A growers' cooperative raises strawberries in gutters that hang over level, dry concrete paths. Pickers are scarce in the season. It needs a battery-driven strawberry picking robot that works along a path by itself, takes ripe berries off without bruising them, and lays them in the punnets they are sold in. The cooperative's own workshop, which has hand tools, will repair the machines.

The air is humid, but nothing is hosed down. People walk the same paths, so the robot must stop when its nose or tail touches someone. An emergency stop must be within reach at the tail and on both sides. Two crates are filled at a time, each weighed separately and lifted out by hand. Two empty ones travel along.

| Target | Value |
|---|---|
| Machines a year | 20 |
| Works cost | at most €35,000 |
| Length, width | at most 2.2 m, 1.1 m |
| Mass | at most 400 kg |
| Where fruit hangs | 1.3 to 1.6 m up, to 0.7 m either side of the path's middle |
| Berries | 20 to 45 mm across, up to 0.1 kg |
| Pace | a berry in 8 s or less |
| Travel | 0.3 m/s |
| Push on a person before it stands still | at most 300 N |
| Running time | 10 h on a charge, at 450 W average |
| Supply | 48 V, for the chargers in use |
| Crates | 400 x 300 x 80 mm, four punnets of 180 x 115 x 60 mm in each |
| Load on the two filling places | 100 N in all |
| Fruit contact | soft and food grade |

# The design

**Coming up from below**

The berries hang free under the gutter, with the leaves above them, so I see and reach them from below. The gripper comes up round a berry. Pulling would load the flesh and shake its neighbours, so I bend the stem instead: the berry tilts through 90° about the point where the stem parts.

That point has to stand still. A hinge there would sit among the fruit. Two cross bars 80 mm long carry an action bar instead, with the gripper pivoted at its upper end, also 80 mm below the break point. A wire between two equal drums keeps the gripper parallel to the cross bars. As the pivot swings round on its 80 mm arc, the break point stays put. Even with the whole 1.3 kg head on the crank, the motor needs 1.3 x 9.81 x 0.08 = 1.0 Nm, plus about 0.3 Nm for tilt and spring. It gives 1.5 Nm.

A spring closes the fingers and a small actuator opens them, so a berry isn't dropped when power goes. The pads' middles open from 14 to 63 mm apart. I estimate about 2 N a finger.

**An arm that keeps its wrist upright**

A bought six-axis arm would do all this, but could take a large part of €35,000, and most of its payload would be wasted on 0.1 kg. I build a lighter arm: slide, yaw, lift, elbow and turn-over.

The lift is a parallelogram with 430 mm links, so the wrist stays upright without a motor of its own. With the gripper upright, the berry sits at 1,388 + 430 sin(lift) mm. From -24° to 38° that is 1.21 to 1.65 m. At 1.6 m the arm reaches 50 + 374 + 150 + 262 = 836 mm from the shoulder.

The parallelogram also means that everything past the links weighs on the lift at 430 mm, however far the forearm stretches. I estimate 5.1 kg there and 2.3 kg of links: 5.1 x 9.81 x 0.43 + 2.3 x 9.81 x 0.215 = 26 Nm. A 0.42 Nm frameless motor, a 40:60 belt and an 80:1 strain-wave unit make 50 Nm before losses; I count on 35. The 0.5 Nm brake holds 60 Nm at the joint.

Yaw uses the same drive. The stretched arm has about 3 kg m², so reaching 180°/s in 0.3 s takes 31 Nm. The elbow turns about 0.13 kg m², and 180°/s in 0.1 s takes 4 Nm. Rotors and gears need their share too, which the peaks of 100 and 10 Nm cover. A 5 Nm planetary gear motor does that for much less money than a third strain-wave unit. The turn-over uses the same one: 1.3 kg at 207 mm, further out than it really lies, asks 2.6 Nm.

**Why the shoulder slides**

Two crates stand side by side in an open bay at the nose, their 300 mm sides across, and lift straight out. With the gripper pointing down and the elbow folded to its stop, the fingers are still about 570 mm from the shoulder. The nearest punnet's middle is only 398 mm from a shoulder fixed 930 mm behind the nose. A shoulder fixed 1,105 mm behind the nose could fill every punnet, but would cover less of the row from one stop. So the shoulder slides 320 mm, from 870 to 1,190 mm behind the nose; the near punnets need 1,105.

Two size 20 rails carry it, and a ball screw of 16 mm lead drives it. The third servo motor gives 0.42 x 2π / 0.016 = 165 N before losses, and 145 N would move the estimated 29 kg at 5 m/s² if screw and rotor had no inertia; the 420 N peak covers theirs. One motor design thus serves three axes.

The empty crates slide in under the deck through a 91 mm high slot in the tail, which costs no length.

**Battery, wheels and frame**

Ten hours at 450 W is 4.5 kWh. Lead-acid at some 35 Wh/kg would weigh about 130 kg and take the machine past 400 kg. A 48 V, 100 Ah lithium iron phosphate battery weighs 42 kg. It lies low amidships, with the control box behind it.

Two driven 350 mm wheels at the tail steer by their difference in speed, and one castor runs under the nose. Three wheels always touch the ground; four would need springing. At 400 kg the rolling resistance is about 120 N, or 10 Nm a wheel, against 60 Nm rated.

The frame is welded S235 tube. Two 50.8 mm spars with 3.175 mm walls run its length. With all 400 kg midway between castor and wheels, each carries 1,962 N x 1.12 m / 4 = 549 Nm, on a section modulus of about 8,700 mm³: 63 MPa. The smaller tubes have 4.76 mm walls so that M4 screws can be tapped straight into them.

**Forty millimetres to stop in**

A laser scanner would see people before contact, but its price and its safety controller count against the cost aim. At 0.3 m/s a bumper can do the job for the wheels, though not for the arm. Nose and tail bumpers each float on four folded leaves of 0.61 mm spring strip, free to move 40 mm in any level direction. Each leaf is an L with clamped feet: 7.5EI/L³ gives 1.0 to 1.5 N/mm, so four push back with 240 N at most.

A plunger rests in a cone at each side and trips after 2 to 3 mm from any direction. Relay and brakes take another 12 mm. With half the weight on the driven wheels and a friction of 0.4 to 0.5, braking would take 18 to 23 mm. But it shifts weight to the castor. I estimate the centre of mass 0.45 m up, with 1.12 m between castor and wheels, so the lower friction needs 1 + 0.4 x 0.45 / 1.12 = 1.16 times the distance and the higher 1.2 times: 22 to 27 mm. That makes 36 to 42 mm, so 40 mm can fall short. Tyre grip sets this, so bigger brakes wouldn't help.

The bumper switches and three stop buttons open a safety relay, and with it the drives' contactor; only a reset button closes it. The side buttons sit in 40 mm deep cups, so they add no width.

**Twenty a year**

A mould for one cover, at perhaps €8,000, would add €400 to each machine of the first year. So there are no moulds. Covers and panels are laser-cut and mostly folded, with bend reliefs and mitred flanges. Small caps, sleeves and gripper pieces are printed in nylon powder, and the two large hood halves in PETG. Bearing seats are turned in one chucking where one piece has two. Heavy blocks are milled 6061. Reducers, rails, screw, gear motors, wheels, cameras, load cells and switchgear are bought.

Cables run from the control box through an energy chain to the carriage, up the hollow yaw reducer and along the upper link to a CAN board near the elbow. That board drives the small motors, and the lift's own drive rides on the turret, so only one trunk for power and data crosses the shoulder. The last cable hangs to the head in a free loop.

The frame is welded, drilled in a jig and painted. Then come wheels, floor, battery, control box, crate shelf, deck, slide, carriage, turret and arm, and the covers last. The yaw motor comes out downwards through a hatch in the deck, and both reducer belts are tightened from the motor's side by sliding a motor plate.

**Check**

The model below still lacks the arm's scanners, the longer bumper stroke, the turn-over brake and a larger battery. It can't be released until all four are in.

- Length and width: met, 2,007 and 979 mm over the screw heads.
- Mass: 350 kg, to be weighed.
- Fruit zone: met, 1.21 to 1.65 m up and at least 0.83 m out within the zone.
- Berry size: met, 14 to 63 mm between pads. Berry mass: the drives carry 0.1 kg; whether 2 N a finger holds it on the way is to be tested.
- Pace: to be tested. My budget is 2.0 s to reach, 0.4 to grip, 0.6 to pluck, 2.0 to carry, 0.3 to release and 1.8 to return: 7.1 s.
- Travel: met, 100°/s on a 175 mm radius is 0.305 m/s.
- Working by itself: to be tested; three cameras look up at the fruit, and a radio tag gives the robot's place.
- Push on a person: missed. 240 N holds only while the robot stops within 40 mm, and it can need 42 mm. A wet path would take more. The bumpers need a longer stroke on softer leaves, sized by braking tests so that the push stays under 300 N; 193 mm of length and 121 mm of width are free for it.
- Running time: missed once the battery wears; 4,800 Wh / 450 W = 10.7 h, but only from a new battery run flat. Worn to 80% it gives 8.5 h, so it must grow to 4,500 / 0.8 = 5,625 Wh, or about 120 Ah. Supply: met, 48 V.
- Crates: met, two filling, two spare; four punnets take 360 x 230 mm of the 392 x 292 mm inside. Load: met, each place has a 20 kg cell, and all 100 N on one is 10.2 kg, which leaves 9.8 kg for crate and weigh plate. The eight punnets will be full well before 10 kg.
- Fruit contact: food-grade silicone sponge pads; bruising to be tested.
- Emergency stops: met, at the tail and both sides.
- Repair with hand tools: met for drives and covers, which are screwed on; the frame is welded, so the cooperative must be asked whether it can have that repaired outside.
- Humid air: not shown. The frame is painted, but a fan blows this air through the control box, so the protection of its boards against condensation must be settled.
- Volume: met without moulds. Cost: not costed, and the scanners will add to it; parts and hours must be priced against €35,000 before release. The single arm, the shared motor, the gear motors at the wrist and the lack of moulds serve it.

Safety round the arm is missed: it has two weak spots, and they can't stay. Nothing senses a person before contact, and nothing guards the moving arm, which swings at face height. Safety laser scanners must watch the ground round the robot and stop the arm, and the wheels that would carry it on, before anyone is within its reach; how far out they must look has to be worked out from its stopping time. Elbow and turn-over have no brakes, so the head relies on gear friction in a stop. Gravity can turn the head over, so that axis needs a spring-applied brake, whose weight comes on to the lift. The elbow's axis is upright, so it only coasts; how far has to be worked out and counted in the scanners' distance. Behind the turn-over motor there's no room for its brake at full elbow swing, so the forearm must grow by the brake's length. That moves the fingers over the crates, so the slide's travel and the elbow's stop have to be worked out again with it.

One more stays open: the fingers are thin nylon lattices, stiffer than rubber, and lean on their pads for softness. If berries bruise, the pads must be thicker or the fingers printed in a rubbery plastic.

design.py (build123d, millimetres) builds the pieces and their assembly, and ends with product, the parts list, where each made piece names the folder of its shop programs. Its other words: bodies: what moves as one, the first standing still; joins: how the copies of a body hold; joints: a tree, each at 0 in the pose drawn; stops: copies that meet at the end of a range; loops: pins that close a linkage; couples: gears, screws, belts and cables; rolls: how it runs on the floor; springs: their two ends; cables: drawn only; order: each copy with the way it comes from, and how far; show: about six seconds of the product at work; along: threaded on before the wire is fixed; slings: cloth or cord fast to two bodies; carries: the load of its use; yearly: how many are made in a year; spec: the ratings, loads, sizes and flows of such a product; drives: what moves each axis; tools: tool points with their payload; unit: two parts of one bought reducer or screw. Part 1 of 7:

FILE: design.py
"""Strawberry picking robot: a three-wheeled battery vehicle with one arm on a slide. The nose is at y = 0."""

import math
from functools import cache

from build123d import *


UP, DOWN, LEFT, RIGHT, FORE, AFT = (0, 0, 1), (0, 0, -1), (-1, 0, 0), (1, 0, 0), (0, -1, 0), (0, 1, 0)
BOTH = (-1, 1)
STANDING = (Align.CENTER, Align.CENTER, Align.MIN)
CLEAR = {3: 3.4, 4: 4.5, 5: 5.5, 6: 6.6, 8: 9, 10: 11}  # clearance holes for metric screws
COARSE = {3: 0.5, 4: 0.7, 5: 0.8, 6: 1, 8: 1.25}  # their pitches
FOIL, SKIN, SHEET, PLATE, STOUT, BED_T, THICK, HEAVY, SLAB = 1.52, 1.9, 3.04, 4.76, 6.35, 7.94, 9.53, 12.7, 19.05  # stock thicknesses
LEAF_T = 0.61  # spring strip
BEND = {LEAF_T: 2.5, FOIL: 1.6, SKIN: 2, SHEET: 4, PLATE: 7.5, STOUT: 8, THICK: 12}  # inside radius of a bend, by thickness
RELIEF = 3  # notch between a flange and the next bend
EDGE_BREAK = 0.3  # on cut edges that a hand meets
INSERT_D, INSERT_L, SMALL_INSERT = 5, 6, (4, 6)  # heat-set inserts M4 and M3
PILOT = 2.3  # hole for a 2.9 tapping screw in nylon

# Body
LENGTH, WIDTH = 2000, 972
BUMPER_LOW, BUMPER_TOP, BUMPER_OUT = 50, 310, 45  # its upright face, and how far it stands out from the shell
NOSE_HALF, NOSE_ANGLE, BUMPER_END = 157, 28, 595
TAIL_CORNER, TAIL_BUMPER_START = 60, 1730  # the tail's corners
SEAM, BUMPER_SEAM = 1, 3  # half the gap between two panels, and between two bumper halves
BUMPER_LIP = 39  # the chamfer ends so far in, and passes under the shell
WING_TAPER = 70  # it runs out at a wing's end, to clear the side panel in a slanting push
SPLICE_X, BUMPER_SCREW_Z = 70, (88, 185, 277)
FACET_SCREWS = [(217, z) for z in BUMPER_SCREW_Z[:2]] + [(425, z) for z in BUMPER_SCREW_Z]  # x, z
SPLICE_HALF, DOUBLER_Z, DOUBLER_EDGE = 85, (75, 290), 15  # plates behind these screws
# Each bumper floats on four folded leaves, 40 mm in any level direction at about 6 N/mm
LEAF_L, LEAF_REACH, LEAF_FOOT, LEAF_EDGE = 149.05, 135, (-14, 10), 14
# A plunger at each side rests in a cone in the bumper's cam, and opens after 2 to 3 mm of push from any side
SWITCH_X, SWITCH_NECK, SWITCH_L, SWITCH_OUT = 423, (-15, 10), 45, 19.5
CAM_GAP, CAM_HALF, CAM_IN, CAM_DROP, CAM_SCREW = 17, 43, 41, 30, (25, 20)
BUFFER_D, BUFFER_H, BUFFER_STUD = 20, 20, 6
SIDE = WIDTH / 2 - BUMPER_OUT
DECK_Z, SHELL_LOW = 770, 354
RIM_SCREW_X, RIM_SCREW_Z, RIM_FLANGE = (70, 208, 366), 754, 28
BAY_HALF, BAY_END = 391, 660  # the crates that are being filled lift straight out
SKIRT_Y, SKIRT_STEP = (600, 1725), (1690, 95)  # between the bumpers the side panels reach down over the wheels
HATCH_HALF, HATCH_LOW, HATCH_TOP = 335, 638, 732  # spare crates are stored in the tail, behind a sill
TRIM_WALL, TRIM_DEEP, TRIM_GRIP = 1.5, 8, 0.2  # edge trim in the hatch
TAIL_SCREW_X, TAIL_FLANGE = (-300, -100, 100, 300), 25
STOP_AT, RESET_AT, LAMP_AT, ISOLATOR_AT, SOCKET_AT = (-375, 690), (375, 690), (375, 640), (0, 480), (220, 480)  # x, z on the tail panel
SIDE_STOP_AT, CUP_D, CUP_DEEP, CUP_FLOOR, CUP_PCD = (760, 675), 70, 40, 4, 82  # a stop button sunk in each side, behind the bay
BEACON_X, BEACON_PITCH = 360, 50

# Frame
TUBE, SPAR, TUBE_WALL, THIN_WALL = 38.1, 50.8, 4.76, 3.175  # the thicker wall is tapped M4
STEEL_R, EXTRUDED_R = 4, 0.5  # outside corners of welded and of extruded tube
STATIONS = (225, 620, 1300, 1780)  # y of the cross tubes and posts
BED_TUBE_Y = (680, 1390)
SPAR_X = 316
FRAME_HALF = SIDE - SKIN
POST_X = FRAME_HALF - TUBE / 2
CROSS_HALF = FRAME_HALF - TUBE
FLOOR_Z = BUMPER_LOW + SPAR + TUBE  # top of the floor tubes
END_POST_LOW = SHELL_LOW + 5  # the corner posts end above the bumpers, and legs further in carry them
FRAME_TOP = DECK_Z - SKIN
TOP_RAIL_END = 1875
LEG_TOP = 560  # underside of the shelf's tubes
POST_HOLES = (170, 380, 700)  # z of the panel screws
DECK_SCREW_Y, RIM_SCREW_Y, PANEL_SCREW_Y = (700, 1250, 1840), (290, 620), (420, 960, 1540)
SHEET_SCREW_X = (-366, 366)
HORN_HALF, HORN_FOOT, HORN_TOP = 19, 35, 295  # uprights of the nose and tail plates

# Running gear
WHEEL_D, WHEEL_W, WHEEL_X, WHEEL_Y = 350, 60, 372, 1540
AXLE_D, AXLE_KEY = 25, (40, 8, 7)
DRIVE_X = SPAR_X + SPAR / 2  # the gear motors' flanges
DRIVE_PILOT, DRIVE_PITCH, DRIVE_FLANGE, DRIVE_L = 80, 90, 110, 290
DRIVE_PLATE_HALF, DRIVE_PLATE_TOP = 85, 240
CASTOR_Y, CASTOR_Z, CASTOR_HOLES = 420, 195, (80, 105)
BRIDGE_W = 160

# Electrics and crates
FLOOR_TOP = FLOOR_Z + STOUT
FLOOR_HALF, FLOOR_SCREW_X = 294, (-260, 260)  # it slides in from the tail, between the legs
BATTERY, BATTERY_Y = (520, 260, 220), 815
STRAP_X, STRAP_W, STRAP_FOOT = 170, 30, 32
BOX, BOX_Y, BOX_LIP = (600, 280, 130), 1125, 26
BOX_Z = FLOOR_TOP + BUFFER_H
BOX_FEET = [(x, y) for x in (-282, 282) for y in (-95, 95)]
BOX_LID_SCREWS = [(x, s * (BOX[1] / 2 - 18)) for x in (-260, 260) for s in BOTH]
BOX_GROMMET_X, BOX_GROMMET_Z = (-200, -70, 70, 200, 135), 85
FAN, FAN_DEEP, OUTLET_DEEP, FAN_BORE, FAN_PITCH, FAN_Z = 80, 32, 10, 76, 71.5, 68
UNITS = {  # size, and places in the control box
    "Computer": ((170, 120, 55), [(-165, -52)]),
    "Wheel drive": ((170, 90, 30), [(-165, 65)]),
    "Servo drive": ((90, 56, 26), [(10, 80), (10, 12)]),
    "Converter": ((90, 50, 30), [(135, 85), (135, 25)]),
    "Safety relay": ((44, 80, 70), [(235, 30)]),
    "Contactor": ((50, 50, 60), [(235, -65)]),
    "Fuse block": ((70, 30, 30), [(140, -90), (140, -38)]),
    "Charge relay": ((40, 30, 40), [(235, 92)]),
}
UNIT_EAR, UNIT_FOOT = 12, 3
BOARD_T = 1.6
POWER_BOARD, POWER_BOARD_AT, POWER_BOARD_HOLES = (110, 70), (10, -70), (100, 60)
CRATE, CRATE_X, CRATE_Y = (300, 400, 80), 175, (452, 1740)
PUNNET = (115, 180, 60)
RUNNER, RUNNER_X, RUNNER_Y, CRATE_STOP_Y = 31.75, (CRATE_X - 110, CRATE_X + 110), (1285, 1945), 1530
CRATE_PLAY, CRATE_GUIDE, CRATE_GUIDE_L = 5, (25.4, 50.8), 510
CRATE_GUIDE_HALF = CRATE[0] / 2 + CRATE_PLAY + THIN_WALL
CRATE_GUIDE_SCREW_X = [CRATE_X + s * (CRATE_GUIDE_HALF - 15) for s in BOTH]
CLIP_X, CLIP_Z = (-200, -20, 20, 220), LEG_TOP  # cable clips under the shelf's tubes
STORE_Z = LEG_TOP + TUBE  # top of the shelf's tubes
SHELF_Z = STORE_Z + PLATE  # top of the shelf, which carries the scales between two tubes
CELL_BLOCK = (31.75, 25, 53.975)  # it lifts the scales to where the arm lays berries in
CELL_Z = SHELF_Z + CELL_BLOCK[2]
CRATE_Z = CELL_Z + RUNNER
CELL, CELL_HOLES = (30, 130), (15, 106)
WEIGH_LIP = 30

# Cameras
CAMERA = (116, 30, 16)
CAMERA_POST, CAMERA_POST_AT, CAMERA_TURN, CAMERA_TOP = 30, (220, 168), 25, 973
T_SLOT, POST_BORE = [(3.1, 0), (3.1, 2.2), (7, 2.2), (7, 4.8), (3.4, 8.4)], 5  # half of a slot 6 of the 30 profile: across, and in from the face
SLOT_NUT, SLOT_NUT_END = (17, 10.6, 5), 6
FOOT, FOOT_FRONT, FOOT_BACK, FOOT_FLOOR, FOOT_SCREW_X = (84, 56), 33, 80, 6, 26
MAST_CAMERA_TOP, MAST_CLIP_Z, MAST_BOLT_X = 1162, 1100, 9
MAST_Y = STATIONS[0] - TUBE
BRACKET_W, BRACKET_DROP, BRACKET_DEEP, CAMERA_SCREW_X = 120, 36, 40, 45
BRACKET_TOP, BRACKET_SCREW_Z = 4 + SHEET, (-11.5, -24)  # from the post's top

# Servo motor
SERVO_D, SERVO_SPIGOT, SERVO_PCD, SERVO_TIE_PCD, SERVO_SHAFT_OUT = 62, 25, 54, 56, 34
STATOR_Z, SHIELD_Z, BRAKE_Z, SHAFT_END, ENCODER_Z, CAP_END = -16, -42, -50, -66, -86, -101
SNOUT_Z = -92
ENCODER_D, ENCODER_PITCH = 44, 34
MAGNET_D, MAGNET_H, MAGNET_Z = 6, 2.5, ENCODER_Z + 2.5  # its face stands 1.4 from the encoder chip
HOLDER_D, HOLDER_SEAT = 9, 6  # aluminium keeps the magnet 15 clear of the steel shaft
BELT_PLANE = 25  # from the motor's face
WHEEL_TEETH, WHEEL_T = 60, 12.7  # the pulley on a reducer
REDUCER_BELT, SLIDE_BELT = 110, 80  # teeth
REDUCER_RATIO, BALL_SCREW_LEAD = 80, 16
MOTOR_PLATE, MOTOR_PLATE_HOLES, TENSION = (96, 80), (82, 56), 2

# Slide
YAW_Y, TRAVEL = 930, (-60, 260)
BED_HALF, BED_Y, BED_SLOT = 118, (660, 1410), (-40, 65, 760, 1318)
DECK_WINDOW, BED_SLEEVE = (-44, 69, 950, 1090), (16, 35)
BEAM, BEAM_X, BEAM_Y = (50.8, 76.2), 92, (700, 1375)
BEAM_SEAT, RAIL_DOWEL, RAIL_DOWEL_Y = 0.5, (4, 10), (815, 1295)  # milled off for the rail; the left rail lies against two dowels, and the carriage aligns the right one
BEAM_SCREW_Y = (730, 1030, 1330)
BED_TOP = DECK_Z + BED_T
GUIDE_Z, GUIDE_Y = BED_TOP + BEAM[1] - BEAM_SEAT, 1055
SLIDE_STOP, SLIDE_BUFFER_Z, SLIDE_STOP_SCREWS = (19.05, 31.75, 50), 40, (13, 25)  # the screws count from its face
CARRIAGE_Y = (-35, 85)  # from the yaw axis
SCREW_X, SCREW_Z, SCREW_Y = -36, 842, 725  # the ball screw's shoulder
SLIDE_MOTOR_DROP = 16
HEAD_HALF, HEAD_TOP, SUPPORT_PILOT, SUPPORT_W, SUPPORT_PITCH = 66, 870, 36, 44, 31
GUARD, GUARD_DEEP, GUARD_SCREWS = (-62, 49, 800, 868), 28, [(-49, 808), (37, 860)]
TAIL_BLOCK_Y, BLOCK_HALF = 1332, 22
BLOCK_X, BLOCK_Y, BLOCK_H = 118, (-75, 130), 60  # carriage block
BELT_POCKET, BELT_POCKET_DEEP, YAW_MOTOR_X = (68, 48, 66), 31, 16  # round the two pulleys, and round the motor's screws
MOTOR_SCREW_ROOM = 6
NUT_BRACKET_T, NUT_BRACKET_PITCH, NUT_FLOAT = 25.4, 28, 0.6  # the nut finds the screw's line before it is tightened
CHAIN_X, CHAIN_W, CHAIN_H, CHAIN_R, CHAIN_PITCH = 152, 50, 26, 92.5, 42
CHAIN_BEND_Y, CHAIN_ENDS = 960, (1130, 1056)  # fixed and moving end
CHAIN_SCREW, CHAIN_BRACKET_Y, CHAIN_BRACKET_Z = (12, 14), (88, 118), 18
SENSOR, SLIDE_SENSOR_AT, YAW_SENSOR_AT = (12, 40, 15), (-75, 765), (-12, 97)  # home switches; each senses through its top
FLAG_W, FLAG_REACH, FLAG_GAP, FLAG_SCREW_Z = 10, 30, 1.5, (6, 16)
TARGET_R, TARGET_ARC, TARGET_SCREW_ANGLES = (88, 105), (-8, 90), (20, 55)  # it covers the yaw switch on one side of straight ahead only
DECK_GROMMETS = [(22, 793), (CHAIN_X, 1185), (-160, 720), (BEACON_X, 1725)]

# Turret; heights count from the underside of its plate
YAW_ANGLE, YAW_RANGE = -33, (-92, 92)
YAW_LUG_R, YAW_LUG, YAW_LUG_HEAD, YAW_BUFFER = 78, (16, 8), 13, (24, 12)  # an M8 head under the plate meets two buffers on the carriage
WRIST_SUPPLY_AT = (-15, 72)
TURRET_X, TURRET_Y, NOTCH = (-112, 252), (-121.5, 108), (45, -92)
PIVOT_Y, LOWER_Z, LINK_GAP = -50, 63, 80
UPPER_Z = LOWER_Z + LINK_GAP
FACE_X, FACE_TOP, FACE_R = (-121, 258), 300, 20
ARM_WINDOW, PALE_WINDOW = (76, 260), (137, 213, 63, 262)
FACE_SCREW_X = (-97, 106, 230)
HOOD_FRONT, HOOD_TOP, HOOD_STEP, HOOD_BACK, HOOD_WALL = -112, 295, 207, (12, 44), 2.5
HOOD_SEAM = (1.5, 0.6)
HOOD_END_SCREW_Y, HOOD_BACK_SCREW_X = (-104, 80), (-70, 45, 105, 215)
LIFT_SEAT_X, WALL_R, WALL_SCREW_Y, MOTOR_SPACER = 178.5, 58, (-27, 0, 27), 45
LUG_R, LUG_SCREW_X = 15, 24
CHEEK_X, CHEEK_Y, CHEEK_TOP, CHEEK_SCREW_Y, ENCODER_SPACER = -49, (-105, 5), 275, (-80, -10), 6
SHROUD_X, SHROUD_Y, SHROUD_Z, SHROUD_SCREWS = -86, (-108, 10, 100), (190, 266), [(-98, -70), (-98, 50)]  # the black wall behind the arm's window
LIFT_DRIVE_AT = (120, 58)
REDUCER_PILOT, PILOT_DEEP, PILOT_BORE = 40, 2, 36  # the recess in a reducer's output, and the spigots that enter it
CABLE_TUBE_D, CABLE_TUBE_L = 27, 86
DOWEL, WALL_DOWEL_Y, LUG_DOWEL_X = (5, 20), 46, 10

# Main links; they run along -y from their root pivots
LINK_L, LIFT_ANGLE, LIFT_RANGE = 430, 9, (-24, 38)
LINK_W, COVER_W, COVER_H = 80, 92, 45
LINK_IN = LINK_W - 2 * SHEET
UPPER_WEB, ROOT_R, TIP_R = COVER_H - FOIL, 28, 16
LOWER_WEB, LOWER_TOP, LOWER_NOSE, LOWER_TROUGH = 24, (34, 46), 39, (42, 405)
COVER_EDGE = [(45, -45), (392, -45), (472, -10), (480, 40), (480, 45), (45, 45)]  # along the link, height
COVER_SCREW_S = (150, 330)
LIFT_SHAFT_D, LIFT_NOSE_D, LIFT_NOSE_END, LIFT_PCD = 48, 20, -55, 35
PIN_D, PIN_MOUTH, JOINT_W = 12, 6.6, 71.6  # pivot pins, and the width of what turns on them
CAP_EDGE, CAP_W = [(381, 0), (478, 0), (447, 73), (416, 73), (396, 50)], 62  # dark hood on the link
CAP_SCREWS = [(-22, 390), (22, 390), (0, 468.5)]
WRIST_BOARD, WRIST_BOARD_S, WRIST_BOARD_HOLES, LINK_CABLE_S = (52, 62), 433, (42, 52), 396

# Tip block, elbow and forearm
ELBOW_Y, NOSE_Z, NOSE_START = -150, 12, -70  # from the upper tip pivot
TIP_T, TIP_FRONT, TIP_LOW = STOUT, -80, -98
NOSE_W = JOINT_W - 2 * TIP_T
NOSE_SCREW_Y, FAIRING_SCREWS, FAIRING_Y = (-80, -106), [(-68, -25), (-68, -80)], (-110, -60)
CARTRIDGE_D, CARTRIDGE_L, CARTRIDGE_PCD, CAP_BORE = 58, 38.5, 50, 39
BEARING_GAP, BEARING_SPACER_BORE = 14, 38  # between a hub's two bearings
HUB_OUT, HUB_PCD, HUB_PILOT, HUB_END = 29, 25, 16, -31.5
HUB_KEY, HUB_KEY_Z, HUB_KEY_SEAT, HUB_KEYWAY, HUB_RELIEF = (14, 3, 3), -24.5, 1.8, 1.4, (13.5, -12)  # DIN 6885; the relief clears the broach
STOP_PIN, STOP_PIN_R, HUB_PIN_R, HUB_PIN_Z = (4, 20), 23.7, 7, (25, 15.5)  # a pin in each hub runs between two in its plate
SLEEVE_D, SLEEVE_BORE, SLEEVE_Z, SLEEVE_SCREW_Z, SLEEVE_HOLE_R = 56, 52, (-179, -29), -35.5, 22.5
ELBOW_ANGLE, ELBOW_RANGE = 33, (-60, 125)
WRIST_X, WRIST_Y, WRIST_Z, WRIST_HALF, WRIST_SCREW_X = -65, -194, -33, 32, 25

# Plucking element; y counts from the turn-over hub's face
TURN_ANGLE, TURN_RANGE, PLUCK_RANGE = 14, (-182, 28), (0, 90)
CROSS_BAR = 80  # also from the gripper's pivot to where the stem parts
CRANK_AT, ROCKER_AT, GRIPPER_AT, IDLER_AT = (5, 15), (-19, 45), (-7, 207), (-5, 135)  # x, z
BASE_BAR, BASE_BAR_X, BASE_Z, BASE_SCREW_Z = (14.287, 41.275), 26.5, (-72, 54), (-60, -22, 46)
BAR_W, BAR_BACK, BAR_END = 44, -16.34, -176
BAR_FRONT = BAR_BACK - PLATE
BOSS_D, BOSS_L, BOSS_SPIGOT = 14, 9.1, 11  # each of the bar's pivots has a bush at both ends of such a boss
BUSH_GAP = 1.1  # a bush's flange, with its play
LINKAGE_Y, GRIPPER_Y = BAR_FRONT - BOSS_L - BUSH_GAP, BAR_FRONT - BUSH_GAP  # back faces of the cross bars and of the gripper
FRONT_PLATE_Y = -PLATE - BASE_BAR[1]
CRANK_KEY, CRANK_KEY_SEAT, CRANK_KEYWAY, CRANK_STOP = (8, 2, 2), 1.2, 1, (15.9, -30)  # DIN 6885
CRANK_KEY_Z = LINKAGE_Y - THICK / 2 - FRONT_PLATE_Y + PLATE
BAR_COVER_Z, BAR_COVER_DEEP, BAR_COVER_SCREWS = (-20, 196), 8.6, [(-1, 60), (-6, 175)]
DRUM_D, DRUM_T, DRUM_GROOVE, DRUM_PIN_D, DRUM_PIN_L, TILT_WIRE = 16, 7, 2.5, 4.97, 26, 0.8
DRUM_Y, SHEATH_Y, SHEATH_D, SHEATH_SEAT = BAR_BACK + BUSH_GAP, BAR_BACK + 3.4, 2.5, 8
SHEATH_SLOT, CROSS_PIN_Y = (-20, 72), LINKAGE_Y - THICK / 2
SPRING_R, SPRING_WIRE, SPRING_COILS = 15, 1.2, 4.5  # the torsion spring
PLUCK_CAP_D, PLUCK_CAP_L, PLUCK_CAP_SCREW = 52, 132, 22
PLUCK_CABLE_Z, PLUCK_LEAD_Y = -120, 9  # the cables enter behind the motor, beside its plug
ACTUATOR, ACTUATOR_AT, ACTUATOR_ROD, SHEATH_X = (21, 15, 46), (-10, -172), 38, -13

# Gripper; from its pivot
GRIPPER_BACK, LEVER_Y, LEVER_T, YOKE_Y, YOKE_T = -6, -12.1, 9.8, -25.5, 6
LEVER_AT, LEVER_PIN_AT, LOBE_R = (20, 15), (42, 2), 7
GRIP_RANGE, LEVER_RANGE = (-3, 7), (-7.6, 20.9)
YOKE_SLOT = (39.75, 8)  # middle and length of the slot for a lever's pin
YOKE_STOP_Z = 6 - GRIP_RANGE[0] + 2.75
STEM_D, STEM_END, STEM_GUIDE, SPRING_SEAT, GRIPPER_END, GRIPPER_PIN_Y = 6, -22, -11, -44, -54, CROSS_PIN_Y - GRIPPER_Y
FINGER_W, FINGER_ROOT, FINGER_BEAM = 20, (14, 26.2, 24, 39), 1
FINGER_OUTER, FINGER_INNER = [(26.2, 39), (33, 62), (19, 90)], [(14, 39), (21, 62), (16, 89)]
FINGER_RIB_Z, TONGUE, FINGER_SCREW_Z = (48, 57, 66, 75), (6, 35), 30
PAD_FACE, PAD_T = [(12.5, 48), (13.5, 64), (12.5, 82)], 6  # two soft rails on each finger cradle the berry

# Strain wave unit 25
REDUCER_OD = 115  # flange diameter
REDUCER_FT = 9  # flange thickness
REDUCER_PCD = 102  # flange bolt circle
REDUCER_N = 12  # flange screws
REDUCER_HOLE = 4.5  # flange screw holes
REDUCER_BODY = 90  # body diameter below and above the flange, h7 below
REDUCER_DEPTH = 27.5  # body below the seat
REDUCER_OUTZ = 21  # output face above the seat
REDUCER_L = 55.5  # length of the hollow shaft, which is the length over all
REDUCER_BORE = 29  # free bore for cables
REDUCER_SHAFT = 35  # shaft diameter at the output
REDUCER_OUTD = 76  # output face diameter
REDUCER_OPCD = 57  # output bolt circle
REDUCER_ON = 12  # output threads
REDUCER_OM = 4  # output thread
REDUCER_IND = 42  # input end diameter, h7
REDUCER_IPCD = 35.5  # input bolt circle
REDUCER_IM = 3  # input threads, six, for a pulley or rotor

# Frameless motor 50 x 14
FRAMELESS_OD = 50  # stator's outer diameter
FRAMELESS_STACK = 14  # length of the lamination stack
FRAMELESS_LEN = 22  # stator's length over both end windings
FRAMELESS_GAP_D = 35  # stator's inner diameter
FRAMELESS_GAP = 0.6  # air gap between rotor and stator
FRAMELESS_BORE = 26  # rotor's bore
FRAMELESS_RIM = 1.6  # bare rim on the stack's end faces, outside the windings
FRAMELESS_SLOTS = 18  # stator slots
FRAMELESS_POLES = 20  # rotor poles

# Spring-applied brake
BRAKE_OD = 46  # coil body's diameter
BRAKE_L = 25  # length from the mounting face
BRAKE_PCD = 40  # circle of the three mounting screws
BRAKE_HOLE = 3.2  # hole for a mounting screw
BRAKE_SLEEVE = 5  # diameter of the spacer sleeves round the screws
BRAKE_FLANGE = 0  # thickness of the steel flange on z = 0; 0 if the disc rubs on the machine's own face
BRAKE_DISC = 4  # friction disc's thickness
BRAKE_PLATE = 2.5  # armature plate's thickness
BRAKE_GAP = 0.1  # air gap when braked
BRAKE_BORE = 6  # hub's bore, H7
BRAKE_KEY = 2  # keyway's width
BRAKE_KH = 1  # keyway's depth in the hub
BRAKE_HUB = 10.5  # hub's outer diameter
BRAKE_HL = 8  # hub's length
BRAKE_WIRE = 1.3  # lead's outer diameter

# Gear motor 42
WRIST_MOTOR_D = 42  # gearbox diameter
WRIST_MOTOR_MOTOR = 41.8  # motor diameter
WRIST_MOTOR_GEAR = 50  # gearbox length, longer with each stage
WRIST_MOTOR_CAN = 67  # motor length behind it
WRIST_MOTOR_ENC = 14  # encoder's length behind the motor; 0 without one
WRIST_MOTOR_OUTLET = (7, 25, 6)  # width, reach from the axis and length of the lead's outlet
WRIST_MOTOR_SHAFT = 10  # shaft diameter, with a key
WRIST_MOTOR_E = 22  # shaft length from the front face
WRIST_MOTOR_BOSS = 25  # centring boss diameter
WRIST_MOTOR_BH = 2.5  # centring boss height
WRIST_MOTOR_PCD = 32  # bolt circle
WRIST_MOTOR_N = 4  # tapped holes
WRIST_MOTOR_MS = 4  # thread of the holes
WRIST_MOTOR_DEEP = 8  # depth of the holes
WRIST_MOTOR_CARRIER = (20, 3)  # the last planet carrier, which keeps the shaft in

# Gear motor 36
PLUCK_MOTOR_D = 36  # gearbox diameter
PLUCK_MOTOR_MOTOR = 35.8  # motor diameter
PLUCK_MOTOR_GEAR = 39.5  # gearbox length, longer with each stage
PLUCK_MOTOR_CAN = 57  # motor length behind it
PLUCK_MOTOR_ENC = 14  # encoder's length behind the motor, without its plug; 0 without one
PLUCK_MOTOR_SHAFT = 8  # shaft diameter, with a key
PLUCK_MOTOR_E = 20  # shaft length from the front face
PLUCK_MOTOR_BOSS = 22  # centring boss diameter
PLUCK_MOTOR_BH = 2.5  # centring boss height
PLUCK_MOTOR_PCD = 28  # bolt circle
PLUCK_MOTOR_N = 4  # tapped holes
PLUCK_MOTOR_MS = 3  # thread of the holes
PLUCK_MOTOR_DEEP = 7  # depth of the holes

# Ball screw 16 x 16
BALL_SCREW_D0 = 16  # screw diameter
BALL_SCREW_LT = 610  # threaded length; cut to order, up to about 60 x D0
BALL_SCREW_ND = 32  # nut body diameter, g6
BALL_SCREW_NL = 38  # nut length
BALL_SCREW_FD = 53  # flange diameter
BALL_SCREW_FT = 10  # flange thickness
BALL_SCREW_FLAT = 38  # width over the flange's flats
BALL_SCREW_PCD = 42  # bolt circle
BALL_SCREW_HOLE = 4.5  # screw hole
BALL_SCREW_ANGLES = [30, 150, 210, 330]  # where the screw holes lie; the flats face along y
BALL_SCREW_OIL = 5  # oil hole in the flange's flat, M6 x 1; 0 is none
BALL_SCREW_NUTZ = 130  # where the nut is drawn
BALL_SCREW_J = 12  # journal for the fixed bearing, h6; its end is threaded for the lock nut
BALL_SCREW_JL = 36  # length of that journal and its thread
BALL_SCREW_JT = 14  # length of the thread
BALL_SCREW_JP = 1  # pitch of the thread
BALL_SCREW_B = 10  # drive end, h7, for a coupling or pulley
BALL_SCREW_BL = 20  # drive end length
BALL_SCREW_K = 10  # journal for the floating bearing, h6
BALL_SCREW_KL = 11  # its length
BALL_SCREW_KB = 8  # width of the floating bearing, from the shoulder to the circlip groove: 606, 608, 6000, 6002, 6004, 6205 or 6206 for K
BALL_SCREW_GD = 9.6  # circlip groove diameter
BALL_SCREW_GW = 1.1  # circlip groove width

# Profile rail 20
GUIDE_L = 560  # rail length; cut to order
GUIDE_WR = 20  # rail width
GUIDE_HR = 17.5  # rail height
GUIDE_WAIST = 14.6  # rail width between the ball tracks
GUIDE_PITCH = 60  # rail holes' pitch
GUIDE_END = 7  # least distance from a rail hole to the rail's end
GUIDE_HOLE = 6  # rail's screw hole
GUIDE_HEAD = 9.5  # counterbore diameter
GUIDE_SINK = 8.5  # counterbore depth
GUIDE_H = 30  # height from the rail's underside to the carriage's top
GUIDE_GAP = 4.6  # carriage's height above the rail's underside
GUIDE_W = 44  # carriage width
GUIDE_BODY = 44  # carriage width below the flange; W where it has none
GUIDE_FLANGE = 8  # flange thickness
GUIDE_LC = 77.5  # carriage length over its end caps
GUIDE_LB = 50.5  # length of its steel block
GUIDE_BX = 36  # carriage holes' pitch along the rail
GUIDE_BY = 32  # carriage holes' pitch across
GUIDE_TH = 5  # carriage holes' thread
GUIDE_DEEP = 6  # carriage holes' thread depth

# Timing pulley HTD 3M
PULLEY_TEETH = 40  # teeth
PULLEY_OD = 37.44  # diameter over the teeth
PULLEY_DEPTH = 1.28  # groove depth
PULLEY_TOP = 2  # groove width at the mouth
PULLEY_BOT = 1.84  # groove width at the bottom
PULLEY_ROUND = 0.88  # groove corner radius
PULLEY_FACE = 10.3  # width between the flanges
PULLEY_FD = 42  # flange diameter
PULLEY_FT = 1.2  # flange thickness
PULLEY_HUB = 28  # hub diameter
PULLEY_HUBL = 7.5  # hub length
PULLEY_L = 20.2  # length overall
PULLEY_BORE = 10  # bore, H8
PULLEY_KEYW = 0  # keyway width, 0 if none
PULLEY_KEYH = 0  # keyway depth in the hub, 0 if none
PULLEY_SCREW = 5  # set screw thread
PULLEY_SCREWL = 8  # set screw length
PULLEY_SOCKET = 2.5  # hexagon key across flats

# Timing belt HTD 3M
BELT_PITCH = 3  # tooth pitch
BELT_W = 9  # belt width
BELT_BACK = 0.799  # back of the belt, outside the pitch line
BELT_PLD = 0.381  # land between the teeth, inside the pitch line
BELT_TOOTH = 1.15  # tooth height

# Swivel castor 160
CASTOR_D = 160  # wheel diameter
CASTOR_W = 40  # tread width
CASTOR_H = 195  # total height, floor to plate top
CASTOR_PL = 140  # plate length
CASTOR_PW = 110  # plate width
CASTOR_PT = 4  # plate thickness
CASTOR_HX = 105  # bolt holes apart, along the plate's length
CASTOR_HY = 80  # bolt holes apart, along its width
CASTOR_HOLE = 11  # bolt hole
CASTOR_OFF = 55  # axle behind the swivel axis
CASTOR_HUB = 59  # hub length, between the fork's legs
CASTOR_AXLE = 12  # axle bolt
CASTOR_T = 4  # fork sheet thickness
CASTOR_RACE = 86  # diameter of the swivel bearing
CASTOR_RH = 14  # height of the swivel bearing

# Emergency stop
STOP_D = 22  # threaded body in the hole
STOP_COLLAR = 29.5  # collar diameter
STOP_COLLAR_H = 11  # collar height
STOP_HEAD = 40  # mushroom head diameter
STOP_HEAD_H = 19  # head height
STOP_RISE = 39  # head's top above the panel, without a key
STOP_TRAVEL = 5  # travel to the latch
STOP_KEY_D = 0  # lock barrel in the head, 0 for twist release
STOP_PANEL = SKIN  # panel thickness that it is drawn for
STOP_MAX_PANEL = 5  # thickest panel
STOP_NUT = 29  # fixing ring diameter
STOP_NUT_H = 6  # fixing ring height
STOP_DEEP = 47  # depth behind the panel's front, without solder tabs
STOP_BLOCK_W = 10  # width of one contact block
STOP_BLOCK_L = 38  # length of the contact blocks
STOP_BLOCKS = 2  # contact blocks side by side
STOP_SCREW = 5.5  # head of a terminal screw, turned from behind (0: solder tabs)
STOP_TERM_W = 0  # solder tab's width (0: screw terminals)
STOP_TERM_T = 0  # solder tab's thickness
STOP_TERM_L = 0  # solder tab's length
STOP_HOLE = 22.3  # panel hole

# Thin section bearing 6806
THIN_D = 30  # bore
THIN_OD = 42  # outer diameter
THIN_B = 7  # width

# Circlip DIN 471
CIRCLIP_T = 1.5  # ring thickness
CIRCLIP_LUG = 5  # height of the lugs, across the ring
CIRCLIP_B = 3.5  # ring's width opposite the gap
CIRCLIP_HOLE = 2  # plier holes
CIRCLIP_WIDE = 4  # width of a lug, along the ring
CIRCLIP_GROOVE = 28.6  # groove diameter
CIRCLIP_GAP = 4.2  # gap between the lugs, fitted

# Plastic bush
BUSH_BORE = 5  # shaft diameter
BUSH_OD = 7  # housing bore
BUSH_L = 5  # length in all, flange included
BUSH_FLANGE = 11  # flange diameter
BUSH_T = 1  # flange thickness
BUSH_CH = 0.5  # length of the lead-in outside

# Composite bush
LINK_BUSH_BORE = 12  # shaft diameter
LINK_BUSH_OD = 14  # housing bore
LINK_BUSH_L = 7  # length in all, flange included
LINK_BUSH_FLANGE = 20  # flange diameter
LINK_BUSH_WALL = 1.0  # wall and flange thickness
LINK_BUSH_CH = 0.6  # length of the 20 degree lead-in outside

# Grommet
GROMMET_HOLE = 20  # hole in the panel
GROMMET_OD = 25  # flange diameter

# Wave washer for a 608 bearing
WAVE_OD = 21.6  # outer diameter
WAVE_ID = 17.8  # inner diameter
WAVE_T = 0.3  # sheet thickness
WAVE_HIGH = 1.2  # working height, as drawn

# Spring pin ISO 8752
CROSS_PIN_D = 2  # nominal diameter: that of the drilled hole
CROSS_PIN_L = 16  # length
CROSS_PIN_WALL = 0.4  # wall thickness
CROSS_PIN_CHAMFER = 0.45  # length of the tapered ends
CROSS_PIN_SLOT = 0.24  # slot width, fitted

# Cable clip
CLIP_D = 12  # diameter of the cable or bundle that it holds
CLIP_W = 10  # width of the band
CLIP_T = 1.2  # thickness of the band
CLIP_BEND = 1  # inner radius of the upper leg's bend
CLIP_HOLE = 4.4  # screw hole
CLIP_HX = 14.0  # from the cable's axis to the screw
CLIP_END = 19.0  # from the cable's axis to the legs' end


def block(x0, x1, y0, y1, z0, z1, mode=Mode.ADD):
    with Locations(((x0 + x1) / 2, (y0 + y1) / 2, (z0 + z1) / 2)):
        Box(abs(x1 - x0), abs(y1 - y0), abs(z1 - z0), mode=mode)


def rods(points, way, d, length, mode=Mode.ADD):
    with Locations(*[Plane(p, z_dir=way) for p in points]):
        Cylinder(d / 2, length, align=STANDING, mode=mode)


def holes(points, way, d, depth):
    rods(points, way, d, depth, Mode.SUBTRACT)


def countersunk(points, way, m, depth):
    """Holes for ISO 10642 heads."""
    holes(points, way, CLEAR[m], depth)
    with Locations(*[Plane(p, z_dir=way) for p in points]):
        Cone(1.12 * m, CLEAR[m] / 2, 1.12 * m - CLEAR[m] / 2, align=STANDING, mode=Mode.SUBTRACT)


def circle_of(pcd, n, start=0, at=(0, 0)):
    return [(at[0] + pcd / 2 * math.cos(math.radians(start + 360 * k / n)), at[1] + pcd / 2 * math.sin(math.radians(start + 360 * k / n))) for k in range(n)]


def polar(r, angle):
    return circle_of(2 * r, 1, angle)[0]


def corners_of(pitch, at=(0, 0)):
    return [(at[0] + a * pitch[0] / 2, at[1] + b * pitch[1] / 2) for a in BOTH for b in BOTH]


def at_z(z, points):
    return [(x, y, z) for x, y in points]


def at_y(y, points):
    return [(x, y, z) for x, z in points]


def at_x(x, points):
    return [(x, y, z) for y, z in points]


def facing(points, way, frame=Location()):
    """Places at points whose z looks along way."""
    return [frame * Location(Plane(p, z_dir=way)) for p in points]


def across(y):
    """An upright plane for sketches in x and z, which extrude toward the nose."""
    return Plane.XZ.offset(-y)


def outline(plane, *corners):
    """A polygon; a third number rounds its corner, or chamfers it if negative."""
    points = [c[:2] for c in corners]
    clockwise = sum(a[0] * b[1] - a[1] * b[0] for a, b in zip(points, points[1:] + points[:1])) < 0
    with BuildSketch(plane) as shape:
        Polygon(*(points[::-1] if clockwise else points), align=None)
        for x, y, size in [c for c in corners if len(c) == 3]:
            corner = shape.vertices().sort_by_distance((x, y))[0]
            fillet(corner, size) if size > 0 else chamfer(corner, -size)
    return shape.sketch


def rounded(plane, x0, x1, y0, y1, r):
    return outline(plane, (x0, y0, r), (x1, y0, r), (x1, y1, r), (x0, y1, r))


def hull(plane, a, ra, b, rb):
    """Two circles and the straight sides between them."""
    a, b = Vector(a), Vector(b)
    way = (b - a).normalized()
    lean = (ra - rb) / (b - a).length
    sides = [way * lean + Vector(-way.Y, way.X) * (s * math.sqrt(1 - lean**2)) for s in BOTH]
    with BuildSketch(plane) as shape:
        with BuildLine():
            Line(a + sides[0] * ra, b + sides[0] * rb)
            ThreePointArc(b + sides[0] * rb, b + way * rb, b + sides[1] * rb)
            Line(b + sides[1] * rb, a + sides[1] * ra)
            ThreePointArc(a + sides[1] * ra, a - way * ra, a + sides[0] * ra)
        make_face()
    return shape.sketch


def turned(*corners, mode=Mode.ADD):
    """Revolves a half section of (r, z) corners about z."""
    revolve(outline(Plane.XZ, *corners), Axis.Z, mode=mode)


def inset(line, by):
    """The line that runs so far to the left of this one."""
    points = [Vector(p) for p in line]
    lefts = [Vector(a.Y - b.Y, b.X - a.X).normalized() for a, b in zip(points, points[1:])]
    shifts = [(a + b) * (by / (1 + a.dot(b))) for a, b in zip(lefts[:1] + lefts, lefts + lefts[-1:])]
    return [(p.X + s.X, p.Y + s.Y) for p, s in zip(points, shifts)]


def turns(line):
    ways = [Vector(b) - Vector(a) for a, b in zip(line, line[1:])]
    return [math.degrees(math.atan2(a.cross(b).Z, a.dot(b))) for a, b in zip(ways, ways[1:])]


def folded(plane, line, t):
    """Section of a bent sheet that lies to the left of line."""
    r, inner = BEND[t], inset(line, t)
    near = [(*p, r + t * (a > 0)) for p, a in zip(line[1:], turns(line))]
    far = [(*p, r + t * (a < 0)) for p, a in zip(inner[1:], turns(line))]
    return outline(plane, line[0], *near, line[-1], inner[-1], *far[::-1], inner[0])


def flange(a, b, run, inward, t, angle, leg, trims=(0, 0)):
    """A flange on the edge a to b of a sheet's outer face: it goes on along run past the relief, then turns inward."""
    a, b, run, inward = map(Vector, (a, b, run, inward))
    along, outer = (b - a).normalized(), BEND[t] + t
    centre = a + run * RELIEF + inward * outer
    way = run * math.cos(math.radians(angle)) + inward * math.sin(math.radians(angle))
    normal = inward * math.cos(math.radians(angle)) - run * math.sin(math.radians(angle))
    start, end = centre - normal * outer, centre - normal * outer + b - a
    edge = Face(Wire.make_polygon([a, b, b + inward * t, a + inward * t]))
    extrude(edge, RELIEF, dir=run)
    revolve(edge.translate(run * RELIEF), Axis(centre, run.cross(inward)), angle)
    extrude(Face(Wire.make_polygon([start, end, end + way * leg - along * trims[1], start + way * leg + along * trims[0]])), t, dir=normal)


def break_edges(sheet, t, size, mitres=()):
    """Chamfers a sheet's outline and windows on both faces, but not where two flanges meet; a size of 0 leaves them as cut."""
    cut = [face for face in sheet.faces() if any(abs(e.length - t) < 0.001 for e in face.edges())]
    borders = [e for face in sheet.faces() if face not in cut for wire in face.wires() if len(wire.edges()) > 1 for e in wire.edges()]
    if size:
        chamfer([e for e in borders if any(e in face.edges() for face in cut) and all(m.distance_to(e.center()) > 5 * t for m in mitres)], size)


def on_facet(line, x, z):
    """The place on an upright faceted wall at x; its z looks out of the wall."""
    a, b = next((a, b) for a, b in zip(line, line[1:]) if min(a[0], b[0]) < abs(x) < max(a[0], b[0]))
    y = a[1] + (abs(x) - a[0]) * (b[1] - a[1]) / (b[0] - a[0])
    return Location(Plane((x, y, z), z_dir=((b[1] - a[1]) * math.copysign(1, x), a[0] - b[0], 0)))


def pierce(places, d, depth):
    """Holes into the faces that these places stand on."""
    with Locations(*[p * Pos(0, 0, -depth) for p in places]):
        Cylinder(d / 2, depth, align=STANDING, mode=Mode.SUBTRACT)


def whole(half):
    return [(-x, y) for x, y in half[::-1]] + half


def box_tube(plane, w, h, wall, length, r=STEEL_R):
    with BuildSketch(plane) as section:
        RectangleRounded(w, h, r)
        if r > wall:
            RectangleRounded(w - 2 * wall, h - 2 * wall, r - wall, mode=Mode.SUBTRACT)
        else:
            Rectangle(w - 2 * wall, h - 2 * wall, mode=Mode.SUBTRACT)
    extrude(section.sketch, length)


def belt_lie(n1, n2, teeth):
    """Centre distance of an endless belt, and the angles at which its two pulleys mesh with it."""
    r1, r2 = n1 * BELT_PITCH / math.tau, n2 * BELT_PITCH / math.tau
    c = BELT_PITCH * (teeth - (n1 + n2) / 2) / 2
    for _ in range(6):
        a = math.asin((r1 - r2) / c)
        c = (BELT_PITCH * teeth - r1 * (math.pi + 2 * a) - r2 * (math.pi - 2 * a)) / (2 * math.cos(a))
    top = 90 - math.degrees(a)
    return c, top + 180 / n1, top - math.degrees((BELT_PITCH / 2 - c * math.cos(a) % BELT_PITCH) / r2)


# Lines of the right-hand walls, seen from above; the inside is to their left
NOSE_CORNER = (WIDTH / 2, (WIDTH / 2 - NOSE_HALF) * math.tan(math.radians(NOSE_ANGLE)))
BUMPER_LINE = [(BUMPER_SEAM, 0), (NOSE_HALF, 0), NOSE_CORNER, (WIDTH / 2, BUMPER_END)]
TAIL_BUMPER_LINE = [(WIDTH / 2, TAIL_BUMPER_START), (WIDTH / 2, LENGTH - TAIL_CORNER), (WIDTH / 2 - TAIL_CORNER, LENGTH), (BUMPER_SEAM, LENGTH)]
PANEL_Y = (STATIONS[0] + TUBE / 2, STATIONS[3] - TUBE / 2)
SHELL_LINE = [(SEAM, BUMPER_OUT)] + inset(BUMPER_LINE, BUMPER_OUT)[1:3] + [(SIDE, PANEL_Y[0])]
TAIL_LINE = [(SIDE, PANEL_Y[1])] + inset(TAIL_BUMPER_LINE, BUMPER_OUT)[1:]
RIM_LINE, TAIL_Y = inset(SHELL_LINE, SKIN), LENGTH - BUMPER_OUT
NOSE_PLATE_Y = SKIN + SHEET + LEAF_L  # its front face; the tail plate lies as far from the tail
SPAR_START, WING_X, CAM_Z = NOSE_PLATE_Y + STOUT, WIDTH / 2 - SKIN, FLOOR_Z - TUBE - CAM_GAP

# Belt drives
REDUCER_C, DRIVER_PHASE, WHEEL_PHASE = belt_lie(PULLEY_TEETH, WHEEL_TEETH, REDUCER_BELT)
SLIDE_C, SLIDE_PHASE, SCREW_PHASE = belt_lie(PULLEY_TEETH, PULLEY_TEETH, SLIDE_BELT)
PULLEY_MID = PULLEY_HUBL + PULLEY_FT + PULLEY_FACE / 2
WHEEL_PLANE = REDUCER_L - REDUCER_OUTZ - 1 + WHEEL_T / 2  # from a reducer's seat to its belt
SLIDE_MOTOR_AT = (SCREW_X + math.sqrt(SLIDE_C**2 - SLIDE_MOTOR_DROP**2), SCREW_Z - SLIDE_MOTOR_DROP)
YAW_MOTOR_AT = (YAW_MOTOR_X, math.sqrt(REDUCER_C**2 - YAW_MOTOR_X**2))
LIFT_MOTOR_AT = (PIVOT_Y, UPPER_Z - REDUCER_C)
LIFT_OUT_X, LIFT_PLATE_X = LIFT_SEAT_X - REDUCER_OUTZ, LIFT_SEAT_X + HEAVY + MOTOR_SPACER

# Hole patterns that two pieces share
CARRIAGE_Z = GUIDE_Z + GUIDE_H
BEARING_Z = (-THIN_B, -2 * THIN_B - BEARING_GAP)  # undersides of the bearings in a cartridge
GUIDE_SCREW_Y = [GUIDE_Y + (k - 4.5) * GUIDE_PITCH for k in range(10)]
STOP_Y = [YAW_Y + y + t + s * BUFFER_H for y, t, s in zip(BLOCK_Y, TRAVEL, BOTH)]  # faces of the slide's stops
STOP_SCREW_Y = [y + s * back for y, s in zip(STOP_Y, BOTH) for back in SLIDE_STOP_SCREWS]
RAIL_DOWEL_X = -(GUIDE_WR + RAIL_DOWEL[0]) / 2
FLAG_SCREWS = [(SLIDE_SENSOR_AT[0], z) for z in FLAG_SCREW_Z]
BED_BOLTS = [(s * BEAM_X, y) for s in BOTH for y in BED_TUBE_Y]
DECK_HATCH_SCREWS = [(x + 10 * a, y + 10 * b) for x, a in zip(DECK_WINDOW[:2], BOTH) for y, b in zip(DECK_WINDOW[2:], BOTH)]
BEAM_SCREWS = [(s * BEAM_X, y) for s in BOTH for y in BEAM_SCREW_Y]
END_SCREWS = [(s * (HEAD_HALF - 14), BEAM_Y[0] - THICK / 2) for s in BOTH] + [(SCREW_X + s * 12, TAIL_BLOCK_Y + HEAVY / 2) for s in BOTH]
CARRIAGE_SCREWS = [p for s in BOTH for y in CARRIAGE_Y for p in corners_of((GUIDE_BY, GUIDE_BX), (s * BEAM_X, y))]
NUT_BRACKET_SCREWS = [(SCREW_X + s * NUT_BRACKET_PITCH / 2, BLOCK_Y[0] + NUT_BRACKET_T / 2) for s in BOTH]
NUT_SCREWS = [(SCREW_X + BALL_SCREW_PCD / 2 * math.sin(math.radians(a)), SCREW_Z + BALL_SCREW_PCD / 2 * math.cos(math.radians(a))) for a in BALL_SCREW_ANGLES]
SLIDE_SENSOR_SCREWS = [(SLIDE_SENSOR_AT[0], SLIDE_SENSOR_AT[1] + y) for y in (-14, 0)]
YAW_SENSOR_SCREWS = [(YAW_SENSOR_AT[0] + x, YAW_SENSOR_AT[1]) for x in (-14, 0)]
CHAIN_SCREWS = [[(CHAIN_X + s * CHAIN_SCREW[0], end - CHAIN_SCREW[1]) for s in BOTH] for end in CHAIN_ENDS]
CHAIN_SHELF = DECK_Z + 2 * CHAIN_R - CHAIN_H
TURRET_SCREWS = [(s * LUG_SCREW_X, PIVOT_Y) for s in BOTH] + [(LIFT_SEAT_X + HEAVY / 2, PIVOT_Y + y) for y in WALL_SCREW_Y]
TURRET_DOWELS = [(s * LUG_DOWEL_X, PIVOT_Y) for s in BOTH] + [(LIFT_SEAT_X + HEAVY / 2, PIVOT_Y + s * WALL_DOWEL_Y) for s in BOTH]
FACE_SCREWS = [(x, HOOD_FRONT - THICK / 2) for x in FACE_SCREW_X]
TARGET_SCREWS = [polar(sum(TARGET_R) / 2, a) for a in TARGET_SCREW_ANGLES]
YAW_STOPS = [polar(YAW_LUG_R, end - 90 + s * 2 * math.degrees(math.asin((YAW_BUFFER[0] + YAW_LUG_HEAD) / 4 / YAW_LUG_R))) for end, s in zip(YAW_RANGE, BOTH)]
PIN_OFFSET = math.degrees(math.asin(STOP_PIN[0] / STOP_PIN_R))
ELBOW_STOPS = [polar(STOP_PIN_R, end - ELBOW_ANGLE - 90 + s * PIN_OFFSET) for end, s in zip(ELBOW_RANGE, BOTH)]
TURN_STOPS = [polar(STOP_PIN_R, TURN_ANGLE - end - 90 - s * PIN_OFFSET) for end, s in zip(TURN_RANGE, BOTH)]
HOOD_SCREWS = [p for x, way in zip(TURRET_X, (LEFT, RIGHT)) for p in facing([(x, y, HEAVY / 2) for y in HOOD_END_SCREW_Y], way)] + facing([(x, TURRET_Y[1], HEAVY / 2) for x in HOOD_BACK_SCREW_X], AFT)
CHEEK_SCREWS = [(CHEEK_X - 22, y) for y in CHEEK_SCREW_Y]
ENCODER_SCREWS = [(PIVOT_Y + s * ENCODER_PITCH / 2, UPPER_Z) for s in BOTH]
SHELF_SCREWS = [(x, y) for x in SHEET_SCREW_X for y in STATIONS[:2]]
RUNNER_SCREWS = [(s * x, y) for s in BOTH for x in RUNNER_X for y in STATIONS[2:]]
CRATE_GUIDE_SCREWS = [(s * x, y) for s in BOTH for x in CRATE_GUIDE_SCREW_X for y in STATIONS[2:]]
CELL_SCREWS = [[(s * CRATE_X + a * CELL_HOLES[0] / 2, CRATE_Y[0] + end * CELL_HOLES[1] / 2) for s in BOTH for a in BOTH] for end in BOTH]
STRAP_SCREWS = [(s * STRAP_X, BATTERY_Y + e * (BATTERY[1] / 2 + STRAP_FOOT - 8)) for s in BOTH for e in BOTH]
BATTERY_STOPS = corners_of((BATTERY[0] + BUFFER_D + 1, BATTERY[1] - 80), (0, BATTERY_Y))
FLOOR_SCREWS = [(x, y) for x in FLOOR_SCREW_X for y in STATIONS[1:3]]

FAN_SCREWS = corners_of((FAN_PITCH, FAN_PITCH))
TAIL_SCREWS = [(x, RIM_SCREW_Z) for x in TAIL_SCREW_X]
BEACON_SCREWS = [(BEACON_X + s * BEACON_PITCH / 2, STATIONS[3]) for s in BOTH]
CAMERA_POST_L, MAST_TOP = CAMERA_TOP - CAMERA[2] - BRACKET_TOP - DECK_Z - FOOT_FLOOR, MAST_CAMERA_TOP - CAMERA[2] - BRACKET_TOP
CRANK_END, ROCKER_END = (CRANK_AT[0], CRANK_AT[1] - CROSS_BAR), (ROCKER_AT[0], ROCKER_AT[1] - CROSS_BAR)
BASE_SCREWS = [(BASE_BAR_X, z) for z in BASE_SCREW_Z]
BAR_PIVOTS = [CRANK_END, ROCKER_END, GRIPPER_AT]
PLUCK_CAP_SCREWS = [(CRANK_AT[0], CRANK_AT[1] + s * PLUCK_CAP_SCREW) for s in BOTH]
ACTUATOR_SCREWS = [(ACTUATOR_AT[0], ACTUATOR_AT[1] + z) for z in (8, ACTUATOR[2] - 8)]


def unit_screws(name, at):
    return [(at[0] + s * (UNITS[name][0][0] + UNIT_EAR) / 2, at[1]) for s in BOTH]


TURRET_UNIT_SCREWS = unit_screws("Servo drive", LIFT_DRIVE_AT) + unit_screws("Converter", WRIST_SUPPLY_AT)

FEET = [Pos(s * CAMERA_POST_AT[0], CAMERA_POST_AT[1], DECK_Z) * Rot(0, 0, s * CAMERA_TURN) for s in BOTH]
FOOT_SCREWS = [tuple((foot * Pos(s * FOOT_SCREW_X, 0)).position)[:2] for foot in FEET for s in BOTH]
HEADS = [foot * Pos(0, -CAMERA_POST / 2, FOOT_FLOOR + CAMERA_POST_L) for foot in FEET] + [Pos(0, MAST_Y - TUBE / 2, MAST_TOP)]
AXLES = [Location(Plane((s * DRIVE_X, WHEEL_Y, WHEEL_D / 2), x_dir=(0, s, 0), z_dir=(s, 0, 0))) for s in BOTH]
CASTOR = Pos(0, CASTOR_Y, CASTOR_Z) * Rot(0, 0, -90)
CONTROL = Pos(0, BOX_Y, BOX_Z)
CARRIAGE = Pos(0, YAW_Y, CARRIAGE_Z)
YAW_SEAT = CARRIAGE * Pos(0, 0, BLOCK_H)
TURRET = YAW_SEAT * Pos(0, 0, REDUCER_OUTZ) * Rot(0, 0, YAW_ANGLE)
LIFT_SEAT = TURRET * Location(Plane((LIFT_SEAT_X, PIVOT_Y, UPPER_Z), x_dir=UP, z_dir=LEFT))
UPPER = TURRET * Pos(0, PIVOT_Y, UPPER_Z) * Rot(-LIFT_ANGLE, 0, 0)
LOWER = TURRET * Pos(0, PIVOT_Y, LOWER_Z) * Rot(-LIFT_ANGLE, 0, 0)
LIFT_SHAFT = UPPER * Location(Plane((0, 0, 0), x_dir=UP, z_dir=LEFT))
TIP = UPPER * Pos(0, -LINK_L, 0) * Rot(LIFT_ANGLE, 0, 0)
ELBOW = TIP * Pos(0, ELBOW_Y, NOSE_Z)
FOREARM = ELBOW * Pos(0, 0, HUB_OUT) * Rot(0, 0, ELBOW_ANGLE)
WRIST = FOREARM * Location(Plane((WRIST_X, WRIST_Y, WRIST_Z), x_dir=RIGHT, z_dir=FORE))
HEAD = FOREARM * Pos(WRIST_X, WRIST_Y - HUB_OUT, WRIST_Z) * Rot(0, TURN_ANGLE, 0)
PLUCK_MOTOR = HEAD * Location(Plane((CRANK_AT[0], FRONT_PLATE_Y - PLATE, CRANK_AT[1]), x_dir=UP, z_dir=AFT))
GRIPPER = HEAD * Pos(GRIPPER_AT[0], GRIPPER_Y, GRIPPER_AT[1])
DRUMS = [HEAD * Location(Plane(p, x_dir=RIGHT, z_dir=AFT)) for p in at_y(DRUM_Y, [CRANK_END, GRIPPER_AT])]
LEVERS = [GRIPPER * Pos(0, LEVER_Y - LEVER_T / 2, 0) * Rot(0, 0, a) for a in (180, 0)]
BALL_SCREW = Location(Plane((SCREW_X, SCREW_Y, SCREW_Z), x_dir=UP, z_dir=AFT))
SLIDE_MOTOR = Location(Plane((SLIDE_MOTOR_AT[0], BEAM_Y[0], SLIDE_MOTOR_AT[1]), x_dir=DOWN, z_dir=FORE))
YAW_MOTOR = CARRIAGE * Location(Plane((*YAW_MOTOR_AT, -PLATE), x_dir=FORE, z_dir=UP))
LIFT_MOTOR = TURRET * Location(Plane((LIFT_PLATE_X + PLATE, *LIFT_MOTOR_AT), x_dir=AFT, z_dir=LEFT))
SLIDE_BELT_AT = Location(Plane((SLIDE_MOTOR_AT[0], BEAM_Y[0] - BELT_PLANE, SLIDE_MOTOR_AT[1]), x_dir=(SCREW_X - SLIDE_MOTOR_AT[0], 0, SLIDE_MOTOR_DROP), z_dir=FORE))
YAW_BELT_AT = YAW_SEAT * Location(Plane((*YAW_MOTOR_AT, -WHEEL_PLANE), x_dir=(-YAW_MOTOR_AT[0], -YAW_MOTOR_AT[1], 0), z_dir=UP))
LIFT_BELT_AT = LIFT_SEAT * Pos(-REDUCER_C, 0, -WHEEL_PLANE)
